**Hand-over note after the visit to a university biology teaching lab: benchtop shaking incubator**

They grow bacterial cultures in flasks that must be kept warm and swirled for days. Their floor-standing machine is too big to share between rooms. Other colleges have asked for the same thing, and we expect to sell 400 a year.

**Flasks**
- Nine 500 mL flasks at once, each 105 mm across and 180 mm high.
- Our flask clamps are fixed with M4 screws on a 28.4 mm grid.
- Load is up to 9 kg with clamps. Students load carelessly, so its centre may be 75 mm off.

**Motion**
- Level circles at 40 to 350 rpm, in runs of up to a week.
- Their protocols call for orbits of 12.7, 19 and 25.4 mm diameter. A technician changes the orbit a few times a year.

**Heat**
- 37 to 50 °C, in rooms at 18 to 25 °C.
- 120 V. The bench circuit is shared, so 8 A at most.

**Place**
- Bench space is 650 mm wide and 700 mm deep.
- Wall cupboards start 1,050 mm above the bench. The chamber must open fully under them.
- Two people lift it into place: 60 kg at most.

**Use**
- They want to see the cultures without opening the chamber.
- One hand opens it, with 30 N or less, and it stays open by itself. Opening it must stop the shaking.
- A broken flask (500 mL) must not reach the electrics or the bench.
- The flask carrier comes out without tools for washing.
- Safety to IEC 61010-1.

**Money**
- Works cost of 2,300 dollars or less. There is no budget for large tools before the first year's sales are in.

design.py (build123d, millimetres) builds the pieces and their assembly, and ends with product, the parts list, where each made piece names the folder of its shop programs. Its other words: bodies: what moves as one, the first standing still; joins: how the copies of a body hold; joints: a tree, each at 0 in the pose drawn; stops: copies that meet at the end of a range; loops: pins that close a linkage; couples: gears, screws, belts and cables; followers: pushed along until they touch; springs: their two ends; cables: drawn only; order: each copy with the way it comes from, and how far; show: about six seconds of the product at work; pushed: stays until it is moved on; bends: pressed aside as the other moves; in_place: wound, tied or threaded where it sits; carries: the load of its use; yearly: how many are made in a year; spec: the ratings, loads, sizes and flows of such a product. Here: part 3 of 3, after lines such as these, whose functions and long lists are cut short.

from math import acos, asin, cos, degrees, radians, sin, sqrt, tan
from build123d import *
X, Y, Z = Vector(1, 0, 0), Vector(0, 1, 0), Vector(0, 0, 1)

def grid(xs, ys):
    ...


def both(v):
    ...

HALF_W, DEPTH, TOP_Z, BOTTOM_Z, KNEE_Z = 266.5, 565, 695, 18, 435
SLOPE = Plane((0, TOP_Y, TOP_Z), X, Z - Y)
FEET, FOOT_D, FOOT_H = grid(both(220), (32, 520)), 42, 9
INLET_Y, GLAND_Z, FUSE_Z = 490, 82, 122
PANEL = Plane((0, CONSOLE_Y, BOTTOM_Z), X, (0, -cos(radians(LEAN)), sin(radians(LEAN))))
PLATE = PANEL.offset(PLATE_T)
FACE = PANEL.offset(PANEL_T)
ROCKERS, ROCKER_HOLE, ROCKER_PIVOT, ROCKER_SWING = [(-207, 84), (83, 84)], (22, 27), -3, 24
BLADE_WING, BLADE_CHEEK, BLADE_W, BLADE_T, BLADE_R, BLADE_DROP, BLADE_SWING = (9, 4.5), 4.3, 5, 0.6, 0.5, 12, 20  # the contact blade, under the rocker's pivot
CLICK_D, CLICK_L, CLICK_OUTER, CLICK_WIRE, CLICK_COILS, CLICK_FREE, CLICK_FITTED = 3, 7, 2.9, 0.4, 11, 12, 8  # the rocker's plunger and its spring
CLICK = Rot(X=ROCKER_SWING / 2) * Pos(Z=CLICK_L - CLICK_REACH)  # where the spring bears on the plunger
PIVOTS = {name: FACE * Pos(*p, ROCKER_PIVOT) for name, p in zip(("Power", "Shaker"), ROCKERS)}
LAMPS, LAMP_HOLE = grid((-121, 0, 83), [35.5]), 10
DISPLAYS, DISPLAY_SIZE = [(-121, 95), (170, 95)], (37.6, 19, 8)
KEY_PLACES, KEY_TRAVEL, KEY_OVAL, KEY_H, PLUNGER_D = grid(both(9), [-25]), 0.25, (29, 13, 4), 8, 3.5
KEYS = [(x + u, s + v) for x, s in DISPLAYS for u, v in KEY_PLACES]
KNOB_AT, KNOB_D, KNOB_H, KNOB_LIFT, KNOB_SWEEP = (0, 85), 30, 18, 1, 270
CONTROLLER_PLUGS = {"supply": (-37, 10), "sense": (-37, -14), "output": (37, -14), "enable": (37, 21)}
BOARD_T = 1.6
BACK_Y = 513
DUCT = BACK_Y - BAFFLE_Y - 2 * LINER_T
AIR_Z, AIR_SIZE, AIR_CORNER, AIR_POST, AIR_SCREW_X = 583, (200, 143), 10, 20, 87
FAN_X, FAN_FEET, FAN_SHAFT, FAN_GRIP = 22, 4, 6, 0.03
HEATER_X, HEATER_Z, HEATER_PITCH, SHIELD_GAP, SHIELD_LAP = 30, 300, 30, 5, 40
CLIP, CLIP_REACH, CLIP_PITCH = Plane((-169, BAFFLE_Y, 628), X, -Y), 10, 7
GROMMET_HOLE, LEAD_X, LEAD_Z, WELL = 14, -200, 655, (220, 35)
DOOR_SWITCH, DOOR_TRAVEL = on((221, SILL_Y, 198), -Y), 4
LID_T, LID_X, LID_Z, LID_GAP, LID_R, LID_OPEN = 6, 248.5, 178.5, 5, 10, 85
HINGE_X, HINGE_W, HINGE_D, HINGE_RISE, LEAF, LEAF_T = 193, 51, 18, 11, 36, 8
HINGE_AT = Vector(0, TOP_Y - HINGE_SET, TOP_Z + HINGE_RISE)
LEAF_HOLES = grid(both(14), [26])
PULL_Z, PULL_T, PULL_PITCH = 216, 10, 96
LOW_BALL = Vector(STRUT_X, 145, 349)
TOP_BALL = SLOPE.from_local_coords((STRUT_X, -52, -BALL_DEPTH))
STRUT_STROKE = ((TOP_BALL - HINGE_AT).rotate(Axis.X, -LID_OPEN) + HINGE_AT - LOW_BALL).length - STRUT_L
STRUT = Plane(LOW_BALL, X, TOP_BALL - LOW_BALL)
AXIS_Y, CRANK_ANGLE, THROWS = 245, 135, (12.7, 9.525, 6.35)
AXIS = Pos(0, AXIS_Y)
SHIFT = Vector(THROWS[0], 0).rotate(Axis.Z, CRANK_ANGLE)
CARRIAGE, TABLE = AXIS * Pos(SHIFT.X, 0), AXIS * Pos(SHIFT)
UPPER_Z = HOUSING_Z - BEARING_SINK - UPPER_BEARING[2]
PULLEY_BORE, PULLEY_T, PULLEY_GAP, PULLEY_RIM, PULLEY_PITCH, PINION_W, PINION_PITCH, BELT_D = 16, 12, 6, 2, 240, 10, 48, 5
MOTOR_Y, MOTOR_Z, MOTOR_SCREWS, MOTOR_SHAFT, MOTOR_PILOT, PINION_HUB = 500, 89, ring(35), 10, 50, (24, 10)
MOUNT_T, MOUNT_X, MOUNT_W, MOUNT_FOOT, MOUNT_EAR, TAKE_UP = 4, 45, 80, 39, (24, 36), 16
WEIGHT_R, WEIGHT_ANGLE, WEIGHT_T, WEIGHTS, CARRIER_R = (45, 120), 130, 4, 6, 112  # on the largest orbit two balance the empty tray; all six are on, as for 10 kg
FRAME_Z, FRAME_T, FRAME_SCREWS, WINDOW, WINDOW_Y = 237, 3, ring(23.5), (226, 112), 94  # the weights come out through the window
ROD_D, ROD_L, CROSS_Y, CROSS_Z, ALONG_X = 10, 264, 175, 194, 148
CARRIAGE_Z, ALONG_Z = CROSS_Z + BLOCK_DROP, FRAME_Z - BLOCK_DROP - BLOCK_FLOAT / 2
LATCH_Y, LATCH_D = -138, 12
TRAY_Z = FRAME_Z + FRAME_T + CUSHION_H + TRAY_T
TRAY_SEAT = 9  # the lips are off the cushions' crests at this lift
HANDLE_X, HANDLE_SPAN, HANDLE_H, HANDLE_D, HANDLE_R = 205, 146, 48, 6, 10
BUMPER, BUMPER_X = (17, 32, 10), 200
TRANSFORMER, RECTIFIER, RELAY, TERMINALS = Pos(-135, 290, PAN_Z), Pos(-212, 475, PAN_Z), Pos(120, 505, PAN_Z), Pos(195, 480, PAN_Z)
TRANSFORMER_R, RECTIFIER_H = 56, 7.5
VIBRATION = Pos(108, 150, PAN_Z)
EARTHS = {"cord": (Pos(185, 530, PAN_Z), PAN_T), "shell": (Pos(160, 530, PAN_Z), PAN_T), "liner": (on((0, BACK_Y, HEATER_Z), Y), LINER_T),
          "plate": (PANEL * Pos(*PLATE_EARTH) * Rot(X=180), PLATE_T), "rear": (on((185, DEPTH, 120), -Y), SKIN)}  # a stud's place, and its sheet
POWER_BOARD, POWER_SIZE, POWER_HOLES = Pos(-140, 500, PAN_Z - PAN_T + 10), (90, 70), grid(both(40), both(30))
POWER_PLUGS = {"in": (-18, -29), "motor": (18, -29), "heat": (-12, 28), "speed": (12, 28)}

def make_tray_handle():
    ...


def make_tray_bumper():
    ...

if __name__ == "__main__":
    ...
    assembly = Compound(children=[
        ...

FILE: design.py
        *[TABLE * Pos(x, 0, TRAY_Z) * make_tray_handle() for x in both(HANDLE_X)],  # Tray handle
        *[TABLE * Pos(x, 0, TRAY_Z) * make_tray_bumper() for x in both(BUMPER_X)],  # Tray bumper
    ])


GREY, BLACK, MIRROR = "#8d9094 paint", "black plastic", "polished stainless steel"
MADE = {
    ("steel DC01", GREY): ["Base pan", "Left side", "Right side", "Jamb", "Top panel", "Hinge plate", "Roof angle", "Console"],
    ("aluminium 5052-H32", GREY): ["Rear panel"],  # in steel the cabinet would be too heavy to lift
    ("aluminium 5052-H32", "aluminium"): ["Control plate"],
    ("PET", "#dfe3ea plastic"): ["Overlay"],
    ("PET", "clear"): ["Face film"],
    ("FR4", "green plastic"): ["Controller board", "Power board"],  # the controllers need firmware, which is left out
    ("stainless steel 304", MIRROR): ["Liner", "Left wall", "Right wall", "Switch cover", "Baffle", "Air plate", "Tray handle"],
    ("stainless steel 304", "stainless steel"): ["Heat shield", "Strut plate", "Strut bracket", "Strut cap", "Tray", "Access panel", "Guide rod"],
    ("felt", "#d9c86a felt"): ["Side blanket", "Top blanket", "Back blanket", "Floor blanket"],  # glass-fibre felt
    ("silicone", "black rubber"): ["Cross gasket", "Front gasket", "Slope gasket"],
    ("rubber EPDM", "black rubber"): ["Tray bumper", "Cushion"],
    ("acrylic", "clear"): ["Lid", "Drip strip"],
    ("acetal (POM)", BLACK): ["Knob", "Float block"],
    ("acetal (POM)", "white plastic"): ["Support"],
    ("phosphor bronze", "bronze"): ["Glide pad"],
    ("sintered bronze", "bronze"): ["Slide block"],
    ("aluminium 6061-T6", "aluminium"): ["Main pulley", "Motor pulley"],
    ("free-cutting steel 11SMnPb30", "nickel"): ["Bearing housing", "Crank housing"],
    ("aluminium 5052-H32", "black paint"): ["Carriage", "Guide base", "Pull"],
    ("mild steel S235", "zinc steel"): ["Drive stand", "Stand brace", "Motor mount", "Stroke arm", "Counterweight"],
    ("mild steel S235", "black paint"): ["Carrier", "Moving frame"],
    ("stainless steel 303", "stainless steel"): ["Main shaft", "Spacer", "Pulley spacer", "Crank pin"],
}
INSIDE = ["Air post", "Bracket nut", "Stud nut", "Wing nut", "Wave washer", "Stroke bolt, nylon patch"]  # stainless, like the screws, for the damp chamber
STANDARD = {
    "TAPPING 3.5x9.5": ["Rear screw", "Panel screw", "Clip screw", "Roof screw"], "TAPPING 3.5x19": ["Wall screw"], "TAPPING 4.2x16": ["Block screw"],
    "ISO7045 M3x6": ["Power screw, thread lock", "Board screw, thread lock", "Air screw, thread lock"], "ISO7045 M4x16": ["Pull screw, nylon patch"], "ISO7045 M4x20": ["Support screw, thread lock"],
    "ISO7045 M4x8": ["Floor screw, thread lock", "Fan screw, thread lock", "Baffle screw, thread lock", "Stand screw, thread lock", "Stop screw, thread lock"],
    "ISO7045 M4x10": ["Housing screw, thread lock", "Guide screw, thread lock", "Slide screw, thread lock"],
    "ISO7380 M5x12": ["Motor screw, thread lock", "Leaf screw, nylon patch", "Rod screw, thread lock", "Frame screw, thread lock"], "ISO7380 M5x16": ["Hinge screw, thread lock", "Bracket screw, nylon patch"], "ISO7380 M6x12": ["Transformer screw, thread lock"],
    "ISO7380 M5x25": ["Jack screw, nylon patch"], "ISO7380 M5x40": ["Weight stud, thread lock"],  # class 10.9
    "ISO4762 M6x14": ["Pulley screw, thread lock", "Stroke bolt, nylon patch"], "ISO10642 M5x12": ["Carrier screw, thread lock"], "ISO10642 M8x16": ["Pin screw, thread lock"],
    "ISO4026 M4x8": ["Knob screw", "Pulley set screw, thread lock"], "ISO4035 M10": ["Foot nut"], "DIN315 M5": ["Wing nut"], "DIN137 M5": ["Wave washer"],
    "ISO7089 M4": ["Mount washer"], "NYLON M4": ["Pull washer"], "NYLON M5": ["Leaf washer"],
    "ISO10511 M4": ["Earth nut", "Base nut", "Mount nut"], "ISO7040 M6": ["Stud nut"], "ISO4035 M12x1.5": ["Fuse nut", "Heater nut"], "ISO4035 M10x0.75": ["Thermostat nut"],
    "CLINCH M5": ["Hinge nut", "Bracket nut"], "STUD M4x12": ["Earth stud", "Base stud"], "STUD M4x16": ["Long stud"], "GLAND M16": ["Cord gland"],
    "STANDOFF M3x8": ["Board post"], "STANDOFF M3x10": ["Power post"], "STANDOFF M3x20": ["Air post"],
    "BEARING 6204": ["Upper bearing outer", "Upper bearing inner"], "BEARING 6004": ["Lower bearing outer", "Lower bearing inner"],
    "BEARING 6202": ["Crank bearing outer", "Crank bearing inner"],
}


def thread(male, d, pitch, places, z0, z1):
    return [{"male": male, "d": d, "pitch": pitch, "from": [x, y, z0], "to": [x, y, z1]} for x, y in places]


def unit(name, finish, material, grams, threads=()):
    return {"bought": name, "finish": finish, "material": material, "grams": grams, "threads": list(threads)}


MID = [(0, 0)]
MOTOR, FAN = "brushless motor 24 V 125 W 3000 rpm 0.4 N m with driver and tacho output", "fan motor 120 V 12 W, shaded pole, two shaft ends"
CLICK_SPRING = f"spring of wire {CLICK_WIRE}, {CLICK_COILS} active coils, free length {CLICK_FREE}, 1.5 N/mm"
POWER, SHAKER = (f"snap-in rocker switch 16 A 125 V, 5 N, {colour}; {CLICK_SPRING}" for colour in ("lit green", "black"))
LIMIT, DOOR, TACT = "capillary thermostat 120 V 16 A, 20 to 80 C", "snap-in plunger door switch 10 A 28 V DC, spring return 2 N", "tactile switch 6 x 6 x 8, 1.6 N"

TORQUE_HINGE, GAS_STRUT, LATCH = "friction torque hinge 51 mm, 2.5 N m, with brass M5 inserts", "gas strut 120 N with ball studs", "snap-in quarter-turn wing latch, sprung, with a detent at each end"
UNITS = {
    "Weld nut": unit("weld nut DIN 929 M10", "steel", "mild steel S235", 10, thread(False, 10, 1.5, MID, 0, 8)),
    "Baffle post": unit("flanged weld bush M4, 8 x 31", "stainless steel", "stainless steel 304", 13, thread(False, 4, 0.7, MID, DUCT, DUCT - 12)),
    "Foot": unit("levelling foot M10, 42 mm, rubber sole", "#b8a665 zinc steel", "mild steel S235", 70, thread(True, 10, 1.5, MID, FOOT_H + 4, 40)),
    "Gland nut": unit("gland lock nut M16 x 1.5", BLACK, "PA6", 2, thread(False, 16, 1.5, MID, 0, 5)),
    "Fuse holder": unit("panel fuse holder with 5 x 20 fuse, T 6.3 A", BLACK, "PBT-GF30 V0", 10, thread(True, 12, 1.5, MID, 0, -12)),
    "Plug": unit("mains plug NEMA 5-15P on a three-core cord", BLACK, "PVC", 40),
    "Transformer": unit("toroidal transformer 120 V to 18 V, 200 VA, with thermal fuse", BLACK, "copper", 1900, thread(False, 6, 1, MID, 0, 14)),
    "Rectifier": unit("bridge rectifier GBPC2502, 25 A 200 V", BLACK, "PBT-GF30 V0", 17),
    "Relay": unit("solid-state relay 120 V 10 A, input 3 to 32 V", BLACK, "PBT-GF30 V0", 90),
    "Terminal block": unit("mains terminal block, 4 ways, 20 A", BLACK, "PA6 V0", 30),
    "Vibration switch": unit("vibration switch 24 V DC, 1 to 20 Hz, adjustable, with a 10 A contact that stays open until its supply is cut", BLACK, "PA6 V0", 60),
    "Earth lug": unit("earth ring terminal M4", "tin", "copper", 0.4),
    "Power switch": unit(POWER, BLACK, "PA6 V0", 10), "Power rocker": unit(POWER, "#0f9d7a plastic", "PC", 3),
    "Shaker switch": unit(SHAKER, BLACK, "PA6 V0", 10), "Shaker rocker": unit(SHAKER, BLACK, "PA6 V0", 3),
    **{f"{name} {part}": unit(switch, *data) for name, switch in zip(PIVOTS, (POWER, SHAKER))
       for part, *data in (("spring", "steel", "spring steel", 0.1), ("plunger", "white plastic", "PA6 V0", 0.05), ("contact blade", "brass", "brass C260", 0.6))},
    "Heat lamp": unit("snap-in neon pilot lamp 120 V, green", "#0b5d36 plastic", "PC", 4),
    "Limit lamp": unit("snap-in neon pilot lamp 120 V, red", "#7a1016 plastic", "PC", 4),
    "Shaker lamp": unit("snap-in LED pilot lamp 24 V, green", "#0b5d36 plastic", "PC", 4),
    "Thermostat": unit(LIMIT, "zinc steel", "mild steel S235", 70, thread(True, 10, 0.75, MID, 0, 7)), "Thermostat spindle": unit(LIMIT, "brass", "brass C360", 8),
    "Thermostat bulb": unit("sensing bulb of the thermostat", "copper", "copper", 12), "Probe": unit("NTC temperature probe 10k, 6 mm", "stainless steel", "stainless steel 304", 6),
    "Sensor clip": unit("twin P-clip for two 6 mm tubes", "stainless steel", "stainless steel 304", 3),
    "Display": unit("LED display, three digits of 14 mm, green filter", "#0a6b58 plastic", "PC", 6),
    "Key switch": unit(TACT, BLACK, "PA6", 0.3), "Key plunger": unit(TACT, "white plastic", "PA6", 0.1),
    "Door switch": unit(DOOR, "white plastic", "PA6 V0", 6), "Door plunger": unit(DOOR, "white plastic", "PA6 V0", 1),
    "Grommet": unit("grommet for a 14 mm hole", "black rubber", "silicone", 0.7), "Hole plug": unit("snap-in plug for a 25 mm hole", BLACK, "PA6 V0", 2),
    "Wall buffer": unit("self-adhesive rubber spacer 10 x 14", "black rubber", "rubber EPDM", 1), "Roof buffer": unit("self-adhesive sponge washer 10 x 3", "black rubber", "foam", 0.1),
    "Sealant": unit("neutral-cure silicone sealant", "#8d9094 rubber", "silicone", 30),
    "Shaft seal": unit("radial shaft seal DIN 3760 A 28 x 47 x 7", "black rubber", "rubber NBR", 12),
    "Fan motor": unit(FAN, "zinc steel", "mild steel S235", 550, thread(False, 4, 0.7, grid(both(FAN_X), [0]), 0, -9)), "Fan shaft": unit(FAN, "steel", "stainless steel 303", 15),
    "Cooling fan": unit("axial fan blade 65 mm, press-on hub", "aluminium", "aluminium 5052-H32", 8),
    "Impeller": unit("radial impeller 116 x 20, press-on D hub", "aluminium", "aluminium 5052-H32", 45),
    "Heater": unit("tubular heater 120 V 500 W with thermal fuse", "stainless steel", "stainless steel 304", 360, thread(True, 12, 1.5, grid(both(HEATER_X), [0]), 0, -11)),
    "Fixed leaf": unit(TORQUE_HINGE, BLACK, "acetal (POM)", 35), "Lid leaf": unit(TORQUE_HINGE, BLACK, "acetal (POM)", 25, thread(False, 5, 0.8, LEAF_HOLES, -HINGE_RISE, 6.5 - HINGE_RISE)),
    "Strut rod": unit(GAS_STRUT, "#8a8d90 steel", "steel C45", 60), "Strut tube": unit(GAS_STRUT, "black paint", "mild steel S235", 240),
    "Ball stud": unit(GAS_STRUT, "zinc steel", "steel C45", 11, thread(True, 6, 1, MID, 0, -10)),
    "Motor": unit(MOTOR, "black paint", "mild steel S235", 1400, thread(False, 5, 0.8, MOTOR_SCREWS, 0, -11)), "Motor shaft": unit(MOTOR, "steel", "steel C45", 35),
    "Belt": unit("endless round belt 5 mm, 985 long, reinforced", "black rubber", "rubber PU", 20),  # stretched 1.4 %
    "Circlip": {**unit("circlip DIN 472 47", "blackened steel", "spring steel", 7), "flexible": True},
    "Shaft key": unit("parallel key DIN 6885 A 5 x 5 x 10", "steel", "steel C45", 2),
    "Pulley washer": unit("large washer DIN 440 M6", "zinc steel", "mild steel S235", 5),
    "Support washer": unit("large washer ISO 7093 M4", "stainless steel", "stainless steel 304", 0.8),
    "Latch bush": unit(LATCH, BLACK, "PA6", 1), "Latch wing": unit(LATCH, "zinc steel", "zinc", 8),
}


def of(name, last=1, first=1):
    return [f"{name}-{i}" for i in range(first, last + 1)]


def one(*names):
    return [f"{name}-1" for name in names]


def switch_parts(switch, *parts):
    return one(*[f"{switch} {part}" for part in parts])


def put(copies, way=Z, travel=60):
    return {"put": copies, "from": list(way), "travel": travel}


def via(copies, *moves):
    return {"put": copies, "path": [list(move) for move in moves]}


def group(name, first, *steps):
    return {"group": name, "steps": [{"put": [first]}, *steps]}


def fixed(copies, host, how):
    return [[copy, f"{host}-1", how] for copy in copies]


def at(place, x=0, y=0, z=0):
    return list((place * Pos(x, y, z)).position)


def joint(name, kind, base, point, axis, **more):
    return {"name": name, "type": kind, "on": base, "moves": name, "at": list(point), "axis": list(axis), **more}


OUT, FRONT, SLOPE_OUT = PANEL.z_dir, -Y * 700, SLOPE.z_dir
POINTING = PANEL.x_dir.rotate(Axis((0, 0, 0), OUT), -45)
RADIAL = X.rotate(Axis.Z, CRANK_ANGLE)
TRAY_GRIP = [[copy, "Tray-1"] for copy in of("Cushion", 8)]


def cable(colour, *points, d=2.4):
    return {"d": d, "finish": f"{colour} plastic", "through": [["frame", list(p)] for p in points]}


def lane(x, z=48):
    """Through a side window of the brace, clear of its edges, and under the drive stand, from the rear to the console."""
    window = x if x > 0 else x - 55
    return [(window, y, max(z, 65)) for y in (450, 420)] + [(x, y, z) for y in (350, 250, 80, 55)]


def riser(x, z):
    """Up the rear bay."""
    return (140, 546, 100), (x, 548, 150), (x, 548, z - 30)


def tab(place, p, depth):
    """The tip of a terminal, and the way that its wire comes in."""
    return at(place, *p, -depth - 15), at(place, *p, -depth)


def rocker_tab(i, u, v):
    return tab(FACE, (ROCKERS[i][0] + 5 * u, ROCKERS[i][1] + 6 * v), 27)


def lamp_tab(i, v):
    return tab(FACE, (LAMPS[i][0], LAMPS[i][1] + 2.5 * v), 32)


def limit_tab(u):
    return tab(PANEL, (KNOB_AT[0] + 10 * u, KNOB_AT[1] - 12), 37)


def post(place, x, y, z):
    """A screw terminal, wired from above."""
    return at(place, x, y, z + 25), at(place, x, y, z)


def lug(name):
    return post(EARTHS[name][0], 4, 0, 0.8)


def controller_plug(i, name):
    (x, s), (u, v) = DISPLAYS[i], CONTROLLER_PLUGS[name]
    return at(PLATE, x + 1.5 * u, s + v, -35), at(PLATE, x + 1.3 * u, s + v, -6), at(PLATE, x + u, s + v, -5)


def power_plug(name, pole=0):
    x, y = POWER_PLUGS[name]
    return post(POWER_BOARD, x + 2.5 * pole, y, BOARD_T + 1)


def motor_pin(x):
    return (x, MOTOR_Y - 80, MOTOR_Z - 35), (x, MOTOR_Y - MOUNT_W / 2 - 6, MOTOR_Z - 35)


def bridge_tab(u, v):
    return post(RECTIFIER, 9 * u, 9 * v, RECTIFIER_H + 7)


def vibration_post(u, v):
    """Its contact is on the left, and its own supply on the right."""
    return post(VIBRATION, 10 * u, 10 * v, 23)


# Live: fuse, power switch, then fan, transformer and thermostat, relay, heater. 24 V: door switch, shaker switch, vibration switch, motor.
# The heat controller is enabled from behind the door switch
LIVE, LIVE_2, NEUTRAL, NEUTRAL_2 = (post(TERMINALS, x, y, 15) for x, y in ((-18, -5.5), (-18, 5.5), (18, -5.5), (18, 5.5)))
CORD_END, FUSE_X = (HALF_W - 8, INLET_Y, GLAND_Z), HALF_W - 35
HEATER_PINS = [((x, 552, HEATER_Z - 10), (x, BACK_Y + 27, HEATER_Z)) for x in both(HEATER_X)]
FAN_PINS = [(*riser(5 * x, AIR_Z - 40), (x, BACK_Y + 26, AIR_Z - 36)) for x in (11, -11)]
DOOR_PINS = [((WELL[0] + u, 40, 150), (WELL[0] + u, WELL[1], 178), (221 + 2.5 * u, 43, 192), (221 + 2.5 * u, 34, 198)) for u in both(1.5)]
SENSOR_WAY = [(LEAD_X, y, LEAD_Z) for y in (474, 490, 505, 530)] + [(LEAD_X, 548, 620), (LEAD_X, 548, 150), (-120, 470, 90)]
COIL = [(316 - 42 * cos(radians(a)), 262 + 45 * cos(radians(a)) + (540 - a) / 30, 74 + 67 * sin(radians(a))) for a in range(90, 991, 45)]
CABLES = [  # tied in looms to adhesive mounts, which aren't drawn
    cable("black", CORD_END, (HALF_W + 35, INLET_Y, GLAND_Z), (HALF_W + 45, 450, 95), (290, 350, 130), *COIL, (292, 330, 5), (295, 540, 8), (295, 592, 12), d=8),
    cable("black", CORD_END, (215, INLET_Y, 95), (215, INLET_Y - 3, FUSE_Z), (FUSE_X, INLET_Y - 3, FUSE_Z)),
    cable("white", CORD_END, (235, INLET_Y, GLAND_Z), *NEUTRAL_2),
    cable("green", CORD_END, (235, 500, GLAND_Z), *lug("cord")),
    cable("green", *lug("shell")[::-1], *riser(0, HEATER_Z), *lug("liner")), cable("green", *lug("shell")[::-1], (170, 540, 90), *lug("rear")),
    cable("green", *lug("shell")[::-1], *lane(150), (-150, 35, 50), *lug("plate")),
    cable("black", (FUSE_X, INLET_Y + 3, FUSE_Z), (205, INLET_Y + 3, FUSE_Z), *lane(186), (-195, 35, 60), *rocker_tab(0, -1, -1)),
    cable("black", *LIVE[::-1], *lane(180), (-190, 35, 65), *rocker_tab(0, -1, 1)),
    cable("white", *NEUTRAL[::-1], *lane(174), (-185, 35, 70), *rocker_tab(0, 1, -1)),
    cable("black", *LIVE_2[::-1], *FAN_PINS[0]), cable("white", *NEUTRAL_2[::-1], *FAN_PINS[1]),
    cable("black", *LIVE[::-1], *lane(135)[:2], at(TRANSFORMER, TRANSFORMER_R, 0, 30)), cable("white", *NEUTRAL[::-1], *lane(140)[:2], at(TRANSFORMER, TRANSFORMER_R, 0, 36)),
    cable("black", *LIVE[::-1], *lane(168), *limit_tab(-1)),
    cable("black", *post(RELAY, 14, 12, 26)[::-1], *lane(162), *limit_tab(1)),
    cable("black", *post(RELAY, -14, 12, 26)[::-1], *riser(HEATER_X + 10, HEATER_Z), *HEATER_PINS[1]),
    cable("white", *NEUTRAL_2[::-1], *riser(-HEATER_X - 10, HEATER_Z), *HEATER_PINS[0]),
    *[cable("black", *limit_tab(u)[::-1], *lamp_tab(1, u), d=1.6) for u in both(1)],
    cable("black", *post(RELAY, -14, 12, 26)[::-1], *lane(156), *lamp_tab(0, 1), d=1.6), cable("white", *rocker_tab(0, 1, -1)[::-1], *lamp_tab(0, -1), d=1.6),
    *[cable("yellow", at(TRANSFORMER, 0, TRANSFORMER_R, 24 + 3 * u), *lane(-120 + 3 * u, 60)[1::-1], *bridge_tab(u, -u)) for u in both(1)],
    *[cable(colour, *bridge_tab(u, u)[::-1], *power_plug("in", u)) for colour, u in (("red", -1), ("blue", 1))],
    cable("red", *power_plug("motor", -1)[::-1], *lane(-45), *DOOR_PINS[0]),
    cable("red", *rocker_tab(1, -1, -1)[::-1], *DOOR_PINS[1]),
    cable("red", *vibration_post(-1, -1)[::-1], *lane(76)[4:], *rocker_tab(1, -1, 1)),
    cable("red", *motor_pin(9)[::-1], *lane(76)[2:4], *vibration_post(-1, 1)),
    cable("red", *power_plug("motor", -1)[::-1], *lane(-39)[:4], *vibration_post(1, -1), d=1.6),
    cable("blue", *motor_pin(-9)[::-1], *lane(58)[2:4], *vibration_post(1, 1), d=1.6),
    cable("blue", *power_plug("motor", 1)[::-1], *lane(-42)[:2], *motor_pin(-9)),
    *[cable("red", *rocker_tab(1, -1, v)[::-1], *controller_plug(i, "enable"), d=1.6) for i, v in enumerate(both(1))],
    cable("red", *vibration_post(-1, 1)[::-1], *lane(82)[4:], *lamp_tab(2, 1), d=1.6), cable("blue", *motor_pin(-9)[::-1], *lane(64)[2:], *lamp_tab(2, -1), d=1.6),
    cable("grey", *power_plug("heat")[::-1], (-110, 475, 80), *lane(-62), *controller_plug(0, "supply"), d=3),
    cable("grey", *power_plug("speed")[::-1], (-100, 475, 80), *lane(-50), *controller_plug(1, "supply"), d=3),
    *[cable("grey", *post(RELAY, x, -12, 26)[::-1], *lane(120 + x / 4, 80), (-30, 55, 100), *controller_plug(0, "output"), d=1.6) for x in both(14)],
    cable("grey", *motor_pin(3)[::-1], *lane(50)[2:], *controller_plug(1, "output"), d=3), cable("grey", *motor_pin(-3)[::-1], *lane(44)[2:], *controller_plug(1, "sense"), d=3),
    cable("black", at(CLIP, -CLIP_PITCH, -10, 3.8), (-190, 472, 606), (-203, 468, 634), *SENSOR_WAY, *lane(-68), *controller_plug(0, "sense"), d=2),
    {**cable("", at(CLIP, 0, -20, 3.8), (-190, 470, 599), (-214, 468, 624), *SENSOR_WAY, *lane(-56), *tab(PANEL, KNOB_AT, 30), d=1.2), "finish": "copper"},  # no wire, but the thermostat's capillary tube
]

product = {
    "name": "Benchtop shaking incubator",
    "yearly": 400,
    "pieces": {
        **{name: {"folder": name.lower().replace(" ", "_"), "material": material, "finish": finish}
           for (material, finish), names in MADE.items() for name in names},
        **{name: {"bought": size, **({"finish": "stainless steel"} if "screw" in name or name in INSIDE else {})} for size, names in STANDARD.items() for name in names},
        **UNITS,
    },
    "bodies": {
        "frame": one("Base pan"),
        "crank": one("Main shaft", "Spacer", "Pulley spacer", "Shaft key", "Main pulley", "Pulley washer", "Pulley screw, thread lock", "Carrier", "Upper bearing inner", "Lower bearing inner")
        + of("Carrier screw, thread lock", 4) + of("Stop screw, thread lock", 2) + of("Weight stud, thread lock", 2) + of("Counterweight", WEIGHTS) + of("Wave washer", 2) + of("Wing nut", 2)
        # The arm swings about its first bolt, and its second goes into one of three holes, for an orbit of 25.4, 19 or 12.7. Here it is bolted for the largest
        + one("Stroke arm", "Crank pin", "Pin screw, thread lock", "Crank bearing inner") + of("Stroke bolt, nylon patch", 2),
        "motor": one("Motor shaft", "Motor pulley", "Pulley set screw, thread lock"),
        "carriage": one("Carriage") + of("Slide block", 2) + of("Float block", 2) + of("Slide screw, thread lock", 4) + of("Block screw", 4) + of("Guide rod", 4, 3) + of("Rod screw, thread lock", 8, 5),
        "table": one("Moving frame", "Crank housing", "Crank bearing outer", "Access panel", "Latch bush")
        + of("Slide block", 4, 3) + of("Float block", 4, 3) + of("Slide screw, thread lock", 8, 5) + of("Block screw", 8, 5) + of("Glide pad", 4) + of("Frame screw, thread lock", 8) + of("Cushion", 8),
        "tray": one("Tray") + of("Tray handle", 2) + of("Tray bumper", 2),
        "latch": one("Latch wing"),
        "lid": one("Lid", "Drip strip", "Pull", "Strut bracket", "Strut cap", "Stud nut") + ["Ball stud-2"] + of("Pull washer", 2) + of("Pull screw, nylon patch", 2)
        + of("Lid leaf", 2) + of("Leaf washer", 4) + of("Leaf screw, nylon patch", 4) + of("Bracket screw, nylon patch", 2) + of("Bracket nut", 2),
        "strut swing": one("Strut rod"),
        "strut": one("Strut tube"),
        "door plunger": one("Door plunger"),
        "fan": one("Fan shaft", "Impeller", "Cooling fan"),
        "power": one("Power rocker"),
        "shaker": one("Shaker rocker"),
        **{f"{name.lower()} {part}": one(f"{name} {part}") for name, part in grid(PIVOTS, ("plunger", "contact blade"))},
        "limit": one("Thermostat spindle", "Knob", "Knob screw"),
        **{f"key {i}": [f"Key plunger-{i}"] for i in range(1, 5)},
    },
    "joins": [
        *fixed(one("Left side", "Right side", "Console") + of("Weld nut", 4), "Base pan", "weld"),  # stitch welds inside; the nuts are projection welded
        *[[a, b, "weld"] for a, b in grid(one("Top panel", "Console"), one("Left side", "Right side"))],
        *fixed(one("Left wall", "Right wall", "Switch cover"), "Liner", "weld"), ["Switch cover-1", "Right wall-1", "weld"],  # TIG, tight against liquid
        *fixed(of("Baffle post", 4), "Liner", "weld"),  # projection welded in a jig
        ["Roof angle-1", "Top panel-1", "weld"], ["Heat shield-1", "Baffle-1", "weld"], ["Stand brace-1", "Drive stand-1", "weld"],
        *fixed(one("Strut plate"), "Right wall", "weld"),
        *fixed(of("Hinge plate", 2) + of("Jamb", 2), "Top panel", "weld"),  # the jambs to the brow's ends
        *fixed(of("Tray handle", 2), "Tray", "weld"),
        ["Jamb-1", "Left side-1", "weld"], ["Jamb-2", "Right side-1", "weld"], *fixed(of("Jamb", 2), "Console", "weld"),
        *fixed(of("Wall buffer", 4), "Left wall", "glue"), *fixed(of("Wall buffer", 8, 5), "Right wall", "glue"), *fixed(of("Roof buffer", 3), "Liner", "glue"),
        *fixed(one("Console", "Liner", "Top panel") + of("Jamb", 2), "Sealant", "glue"),
        *[[copy, f"Hinge plate-{i // 2 + 1}", "press"] for i, copy in enumerate(of("Hinge nut", 4))], *fixed(of("Bracket nut", 2), "Strut bracket", "press"),
        *fixed(of("Power post", 4) + of("Base stud", 6) + of("Long stud", 5) + of("Earth stud", 2), "Base pan", "press"), ["Hole plug-1", "Base pan-1", "snap"],
        *[[a, b, "press"] for a, b in zip(of("Earth stud", 5, 3), one("Liner", "Control plate", "Rear panel"))],
        *fixed(of("Board post", 8), "Control plate", "press"), *fixed(of("Air post", 2), "Baffle", "press"),
        *fixed(one("Power switch", "Shaker switch", "Heat lamp", "Limit lamp", "Shaker lamp"), "Control plate", "snap"), *fixed(one("Door switch"), "Liner", "snap"),
        *fixed(one("Control plate", "Face film"), "Overlay", "glue"),
        *[[copy, f"Controller board-{i // 2 + 1}", "solder"] for i, copy in enumerate(of("Key switch", 4))],
        *[[a, b, "solder"] for a, b in zip(of("Display", 2), of("Controller board", 2))],
        ["Side blanket-1", "Left wall-1", "glue"], ["Side blanket-2", "Right wall-1", "glue"], ["Back blanket-1", "Liner-1", "glue"], ["Floor blanket-1", "Drive stand-1", "glue"],
        *fixed(["Top panel-1", "Top blanket-2"], "Top blanket", "glue"),
        *fixed(["Front gasket-1", "Slope gasket-1"], "Left wall", "glue"), *fixed(["Front gasket-2", "Slope gasket-2"], "Right wall", "glue"),
        ["Cross gasket-1", "Liner-1", "glue"], ["Cross gasket-2", "Top panel-1", "glue"], ["Drip strip-1", "Lid-1", "glue"],
        *fixed(one("Probe", "Thermostat bulb"), "Sensor clip", "clamp"),
        *fixed(one("Impeller", "Cooling fan"), "Fan shaft", "press"),
        *fixed(one("Upper bearing inner", "Lower bearing inner"), "Main shaft", "press"),
        *fixed(one("Upper bearing outer", "Lower bearing outer", "Shaft seal"), "Bearing housing", "press"), ["Crank bearing outer-1", "Crank housing-1", "press"],
        ["Crank bearing inner-1", "Crank pin-1", "glue"],  # retaining compound, which sets while the frame rests on its pads
        *fixed(of("Cushion", 8), "Moving frame", "glue"), *fixed(of("Tray bumper", 2), "Tray", "glue"), ["Latch bush-1", "Access panel-1", "snap"],
        ["Access panel-1", "Moving frame-1", "rests"],  # its lips locate it and the latch holds it down; unlatched, it lifts off
    ],
    "joints": [
        joint("crank", "hinge", "frame", at(AXIS, z=UPPER_Z), Z),
        joint("motor", "hinge", "frame", (0, MOTOR_Y, MOTOR_Z), Z),
        joint("carriage", "slide", "frame", at(CARRIAGE, z=CROSS_Z), X, range=[-THROWS[0] - SHIFT.X, THROWS[0] - SHIFT.X]),
        joint("table", "slide", "carriage", at(TABLE, z=ALONG_Z), Y, range=[-THROWS[0] - SHIFT.Y, THROWS[0] - SHIFT.Y]),
        joint("tray", "slide", "table", at(TABLE, z=TRAY_Z), Z, range=[0, TRAY_SEAT], lifts_off=True, holds_by=one("Tray", "Cushion"), after={"lid": LID_OPEN}),  # from there it is carried right out
        joint("latch", "hinge", "table", at(TABLE, 0, LATCH_Y, FRAME_Z), Z, range=[0, 90], holds_by=one("Latch wing", "Latch bush")),  # a hand reaches it only with the tray out
        joint("lid", "hinge", "frame", HINGE_AT, -X, range=[0, LID_OPEN], holds_by=one("Lid leaf", "Fixed leaf")),
        joint("strut swing", "hinge", "frame", LOW_BALL, X),
        joint("strut", "slide", "strut swing", LOW_BALL, STRUT.z_dir, range=[-2, STRUT_STROKE]),
        joint("door plunger", "slide", "frame", at(DOOR_SWITCH), -Y, range=[0, DOOR_TRAVEL]),
        joint("fan", "hinge", "frame", (0, BACK_Y, AIR_Z), Y),
        *[joint(name.lower(), "hinge", "frame", at(pivot), -X, range=[0, ROCKER_SWING], holds_by=switch_parts(name, "plunger", "contact blade")) for name, pivot in PIVOTS.items()],
        *[joint(f"{name.lower()} plunger", "slide", name.lower(), at(pivot * CLICK), Plane(pivot * CLICK).z_dir, range=[0, 1]) for name, pivot in PIVOTS.items()],
        *[joint(f"{name.lower()} contact blade", "hinge", "frame", at(pivot, z=-BLADE_DROP), X, range=[0, BLADE_SWING]) for name, pivot in PIVOTS.items()],
        joint("limit", "hinge", "frame", at(FACE, *KNOB_AT), OUT, range=[0, KNOB_SWEEP], holds_by=one("Thermostat spindle", "Thermostat")),
        *[joint(f"key {i}", "slide", "frame", at(PLATE, *p), -OUT, range=[0, KEY_TRAVEL]) for i, p in enumerate(KEYS, 1)],
    ],
    "stops": [{"joint": "lid", "at": LID_OPEN, "between": one("Strut rod", "Strut tube")}, {"joint": "lid", "at": 0, "between": one("Lid", "Cross gasket")},
              *[{"joint": name.lower(), "at": end, "between": switch_parts(name, "rocker", "switch")} for name, end in grid(PIVOTS, (0, ROCKER_SWING))]],
    "loops": [{"between": ["table", "crank"], "at": at(TABLE, z=FRAME_Z - 5), "axis": list(Z)}, {"between": ["strut", "lid"], "at": list(TOP_BALL), "axis": list(X)}],
    "couples": [{"follows": "crank", "drive": "motor", "between": one("Main pulley", "Motor pulley"), "belt": "Belt-1"}],
    "followers": [{"joint": "door plunger", "between": one("Door plunger", "Lid"), "toward": 1},
                  *[{"joint": f"{name.lower()} contact blade", "between": switch_parts(name, "contact blade", "rocker"), "pushed": True} for name in PIVOTS],
                  *[{"joint": f"{name.lower()} plunger", "between": switch_parts(name, "plunger", "contact blade"), "toward": -1} for name in PIVOTS]],
    "springs": [{"copy": f"{name} spring-1", "from": [name.lower(), at(pivot * CLICK, z=CLICK_FITTED)], "to": [f"{name.lower()} plunger", at(pivot * CLICK)]} for name, pivot in PIVOTS.items()],
    "bends": [[copy, "Lid-1"] for copy in of("Front gasket", 2) + of("Slope gasket", 2) + of("Cross gasket", 2)] + TRAY_GRIP,
    "cables": CABLES,
    "order": [
        {"put": one("Base pan")},
        put(of("Power post", 4) + of("Base stud", 6) + of("Long stud", 5) + of("Earth stud", 2), -Z), put(of("Weld nut", 4)),
        group("left", "Jamb-1", put(one("Left side"), -X)), group("right", "Jamb-2", put(one("Right side"), X)),
        group("top", "Top panel-1", put(of("Hinge plate", 2), -Z), put(of("Hinge nut", 4), -Z), put(one("Roof angle"), -Z)),
        put(["@left"], -X), put(["@right"], X), put(one("Console"), -Y, 100), put(["@top"]), put(of("Foot nut", 4), -Z), put(of("Foot", 4), -Z),
        *[via([copy], -Z * 40, FRONT) for copy in of("Top blanket", 2)],
        put(one("Cord gland", "Fuse holder"), X), put(one("Gland nut", "Fuse nut"), -X),
        put(one("Transformer", "Rectifier", "Relay", "Terminal block", "Vibration switch", "Power board") + of("Earth lug", 2)), put(of("Base nut", 7) + of("Power screw, thread lock", 4) + of("Earth nut", 2)), put(one("Transformer screw, thread lock"), -Z),
        group("motor", "Motor mount-1", put(one("Motor", "Motor shaft"), -Z, 100), put(of("Motor screw, thread lock", 4)), put(one("Motor pulley")), put(one("Pulley set screw, thread lock"), Y)),
        group("stand", "Drive stand-1", put(one("Stand brace"), Y), put(one("Floor blanket"), -Y, 400)), via(["@stand"], Z * 170, FRONT), put(of("Stand screw, thread lock", 8), -Z),
        via(["@motor"], Z * 30, Y * 150), put(of("Mount washer", 4)), put(of("Mount nut", 4)), put(of("Jack screw, nylon patch", 2), Y),
        group("chamber", "Liner-1", put(of("Baffle post", 4) + ["Earth stud-3"], -Y),
              put(one("Switch cover"), Y), put(one("Left wall"), -X), put(one("Right wall"), X), put(one("Strut plate"), X),
              put(["Grommet-2", "Earth lug-3"], Y), put(["Earth nut-3"], Y), put(["Grommet-3"], -Z),
              put(one("Fan motor", "Fan shaft"), Y), put(one("Cooling fan"), Y), put(of("Fan screw, thread lock", 2), -Y), put(one("Impeller", "Heater"), -Y), put(of("Heater nut", 2), Y),
              put(one("Back blanket"), Y), put(["Side blanket-1"] + of("Wall buffer", 4), -X), put(["Side blanket-2"] + of("Wall buffer", 8, 5), X), put(of("Roof buffer", 3)),
              group("baffle", "Baffle-1", put(one("Heat shield"), Y), put(of("Air post", 2) + ["Grommet-1"], Y), put(one("Air plate"), -Y), put(of("Air screw, thread lock", 2), -Y)),
              via(["@baffle"], -Y * 260, Z * 600), put(of("Baffle screw, thread lock", 4), -Y)),
        put(["@chamber"], -Y, 700), put(of("Floor screw, thread lock", 4)), put(of("Wall screw", 4), X), put(of("Wall screw", 8, 5), -X), put(of("Roof screw", 3), -Z),
        {"put": one("Sealant"), "in_place": "poured"}, put(one("Door switch", "Door plunger"), -Y),
        group("spindle", "Bearing housing-1", put(one("Upper bearing outer", "Upper bearing inner")), put(one("Circlip")), put(one("Shaft seal")), put(one("Main shaft"), Z, 100), put(one("Spacer"), -Z),
              put(one("Lower bearing outer", "Lower bearing inner"), -Z), put(one("Pulley spacer"), -Z), put(one("Shaft key"), RADIAL)),
        via(["@spindle"], Z * 130, FRONT), put(of("Housing screw, thread lock", 4)),
        via(one("Main pulley"), -Z * 30, -Y * 400), put(one("Pulley washer"), -Z, 20), put(one("Pulley screw, thread lock"), -Z, 110), put(one("Hole plug"), -Z),
        {"put": one("Belt"), "in_place": "wound"},  # it is endless: looped over both pulleys, and tightened by the jack screws
        put(one("Guide base")), put(of("Guide screw, thread lock", 4)), group("carrier", "Carrier-1", put(of("Weight stud, thread lock", 2), -Z)), put(["@carrier"]), put(of("Carrier screw, thread lock", 4) + of("Stop screw, thread lock", 2)),
        group("arm", "Stroke arm-1", put(one("Crank pin")), put(one("Pin screw, thread lock"), -Z)),
        put(["@arm"]), put(of("Stroke bolt, nylon patch", 2)), *[put([copy]) for copy in of("Counterweight", WEIGHTS)], put(of("Wave washer", 2)), put(of("Wing nut", 2)),
        group("guide", "Carriage-1", put(of("Slide block", 2) + of("Float block", 2), -Z), put(of("Slide screw, thread lock", 4) + of("Block screw", 4)), put(of("Guide rod", 2), X, 300),
              group("left rod", "Guide rod-3", put(["Slide block-3"], -Y, 100), put(["Slide block-4"], Y, 100)), put(["@left rod"]),
              group("right rod", "Guide rod-4", put(["Float block-3"], -Y, 100), put(["Float block-4"], Y, 100)), put(["@right rod"]),
              put(of("Rod screw, thread lock", 6, 5), -Y), put(of("Rod screw, thread lock", 8, 7), Y)),
        via(["@guide"], Z * 70, FRONT), via(of("Rod screw, thread lock", 2), -X * 60, Z * 70, FRONT), via(of("Rod screw, thread lock", 4, 3), X * 60, Z * 70, FRONT),
        via(of("Support", 4), Z * 70, FRONT), via(of("Support washer", 4), Z * 70, FRONT), via(of("Support screw, thread lock", 4), Z * 70, FRONT),
        group("table", "Crank housing-1", put(one("Crank bearing outer", "Crank bearing inner")), put(one("Moving frame")), put(of("Glide pad", 4), -Z), put(of("Frame screw, thread lock", 8)),
              *[put(of("Cushion", 2 * i + 2, 2 * i + 1), way) for i, way in enumerate((X, Y, -X, -Y))], put(one("Access panel")), put(one("Latch bush", "Latch wing"), -Z)),
        via(["@table"], Z * 40, FRONT), put(of("Slide screw, thread lock", 8, 5) + of("Block screw", 8, 5)),
        group("tray", "Tray-1", put(of("Tray handle", 2)), put(of("Tray bumper", 2), Z, 20)), via(["@tray"], Z * 25, FRONT),
        group("controls", "Control plate-1", put(of("Board post", 8) + ["Earth stud-4"], OUT), put(one("Overlay"), OUT), put(one("Face film"), OUT), put(["Earth lug-4"], -OUT), put(["Earth nut-4"], -OUT),
              *[put(switch_parts(name, "switch", "rocker", "spring", "plunger", "contact blade"), OUT) for name in PIVOTS], put(one("Heat lamp", "Limit lamp", "Shaker lamp"), OUT),
              put(one("Thermostat", "Thermostat spindle"), -OUT), put(one("Thermostat nut"), OUT), put(one("Knob"), OUT), put(one("Knob screw"), -POINTING),
              *[step for i in (1, 2) for step in (
                  group(f"board {i}", f"Controller board-{i}", put([f"Display-{i}"], OUT), *[put([f"Key switch-{k}", f"Key plunger-{k}"], OUT) for k in (2 * i - 1, 2 * i)]),
                  put([f"@board {i}"], -OUT))],
              put(of("Board screw, thread lock", 8), -OUT)),
        put(["@controls"], OUT, 100), put(of("Panel screw", 5), OUT),
        # Bulb and probe are led up the rear bay, and out through the two grommets that stand in line
        group("sensors", "Sensor clip-1", put(one("Probe", "Thermostat bulb"), -Z)), put(["@sensors"], -Y), put(one("Clip screw"), -Y),
        group("rear", "Rear panel-1", put(["Earth stud-5"], Y), put(["Earth lug-5"], -Y), put(["Earth nut-5"], -Y)), put(["@rear"], Y), put(of("Rear screw", 12), Y),
        put(of("Cross gasket", 2), -Y), put(of("Front gasket", 2), -Y), put(of("Slope gasket", 2), SLOPE_OUT),
        group("bracket", "Strut bracket-1", put(of("Bracket nut", 2), -SLOPE_OUT, 6)),
        # The bracket goes on the lid and the studs are screwed in first; the strut's sockets are snapped on last, with the lid open
        via(one("Strut rod", "Strut tube") + of("Ball stud", 2), -X * 30, FRONT), put(["@bracket"], -X), put(one("Stud nut"), -X),
        group("lid", "Lid-1", put(one("Pull"), -Y), put(of("Pull washer", 2), Y), put(of("Pull screw, nylon patch", 2), Y), put(one("Drip strip"), Y), *[put([f"Fixed leaf-{i}", f"Lid leaf-{i}"], SLOPE_OUT) for i in (1, 2)],
              put(of("Leaf washer", 4), -SLOPE_OUT), put(of("Leaf screw, nylon patch", 4), -SLOPE_OUT)),
        put(["@lid"], SLOPE_OUT, 400), put(of("Hinge screw, thread lock", 4)), put(one("Strut cap"), SLOPE_OUT), put(of("Bracket screw, nylon patch", 2), SLOPE_OUT),
        put(one("Plug"), X),
    ],
    "show": [
        {"move": {"lid": LID_OPEN}, "seconds": 1.2}, {"move": {"lid": 0}, "seconds": 1.2}, {"move": {"power": ROCKER_SWING}, "seconds": 0.3}, {"light": True, "seconds": 0.3},
        {"move": {"limit": 90}, "seconds": 0.4}, {"move": {"shaker": ROCKER_SWING}, "seconds": 0.3},
        {"move": {"motor": 7200, "fan": 3600}, "seconds": 3, "steady": True},
    ],
    "carries": [{"on": one("Tray"), "newtons": 100}],
    "spec": {
        "size": [None, None, 711], "grams": 64000,  # as drawn, with all six weights
        "volts": 120, "watts": 660, "rpm": 400, "range_c": [20, 60], "celsius": [5, 60], "hot": {"Heater-1": 320},
        "wetted": one("Tray", "Liner", "Left wall", "Right wall"), "meets": ["water"], "mates": [["Tray-1", "M4"]],
        "work": [{"drive": "lid", "by": "hand", "out": "door plunger", "travel": DOOR_TRAVEL},
                 {"drive": "motor", "by": "motor", "out": "crank", "travel": 360 * PINION_PITCH / PULLEY_PITCH, "newtons": 1570, "rated": 400}],  # 10 kg, 100 off centre, at 400 rpm
        "acts": [
            {"act": "door", "joint": "lid", "from": 0, "to": LID_OPEN, "grip": "Pull-1", "at": [0, -21, PULL_Z], "hold": "Base pan-1",
             "by": ["Strut tube-1", ["Lid leaf-1", "Fixed leaf-1"], ["Lid leaf-2", "Fixed leaf-2"]], "curve": [[0, 19], [20, 15.7], [45, 10.8], [70, 6.8], [LID_OPEN, 4.8]], "source": "worked"},
            {"act": "lift", "joint": "tray", "from": 0, "to": TRAY_SEAT, "grip": "Tray handle-1", "at": at(TABLE, -HANDLE_X, 0, TRAY_Z + HANDLE_H), "hold": "Base pan-1",
             "by": TRAY_GRIP, "curve": [[0, 72], [6, 72], [7.5, 25], [TRAY_SEAT, 25]], "source": "worked"},
            {"act": "seat the tray", "joint": "tray", "from": TRAY_SEAT, "to": 0, "grip": "Tray handle-1", "at": at(TABLE, -HANDLE_X, 0, TRAY_Z + HANDLE_H), "hold": "Base pan-1",
             "by": TRAY_GRIP, "curve": [[TRAY_SEAT, -25], [7.5, -25], [6, 22], [0, 22]], "source": "worked"},
            {"act": "shut the lid", "joint": "lid", "from": LID_OPEN, "to": 0, "grip": "Pull-1", "at": [0, -21, PULL_Z], "hold": "Base pan-1",
             "by": ["Strut tube-1", ["Lid leaf-1", "Fixed leaf-1"], ["Lid leaf-2", "Fixed leaf-2"]], "curve": [[LID_OPEN, 13.2], [70, 11.2], [45, 6.7], [20, 1.8], [2, -1], [0, 6]], "source": "worked"},
            *[{"act": f"{name} rocker on", "joint": name, "from": 0, "to": ROCKER_SWING, "grip": f"{name.title()} rocker-1", "at": at(FACE, x, s + 6, 6), "hold": "Base pan-1",
               "by": [*switch_parts(name.title(), "spring"), switch_parts(name.title(), "plunger", "contact blade")],
               "curve": [[0, 5.2], [6, 4.3], [12, 0.7], [18, -2.1], [ROCKER_SWING, -2.5]], "source": "worked"} for name, (x, s) in zip(("power", "shaker"), ROCKERS)],
            {"act": "key press", "joint": "key 1", "from": 0, "to": KEY_TRAVEL, "grip": "Key plunger-1", "at": at(PLATE, *KEYS[0]), "hold": "Base pan-1",
             "by": ["dome of the bought switch", "the film over it"], "curve": [[0, 1], [0.15, 3.3], [0.2, 3], [KEY_TRAVEL, 4.5]], "source": "usual"},
            {"act": "set the limit", "joint": "limit", "from": 0, "to": KNOB_SWEEP, "grip": "Knob-1", "at": at(FACE, KNOB_AT[0] + KNOB_D / 2, KNOB_AT[1], 9), "hold": "Base pan-1",
             "by": ["grease of the bought thermostat"], "curve": [[0, 40], [KNOB_SWEEP, 40]], "source": "usual"},
        ],
    },
}
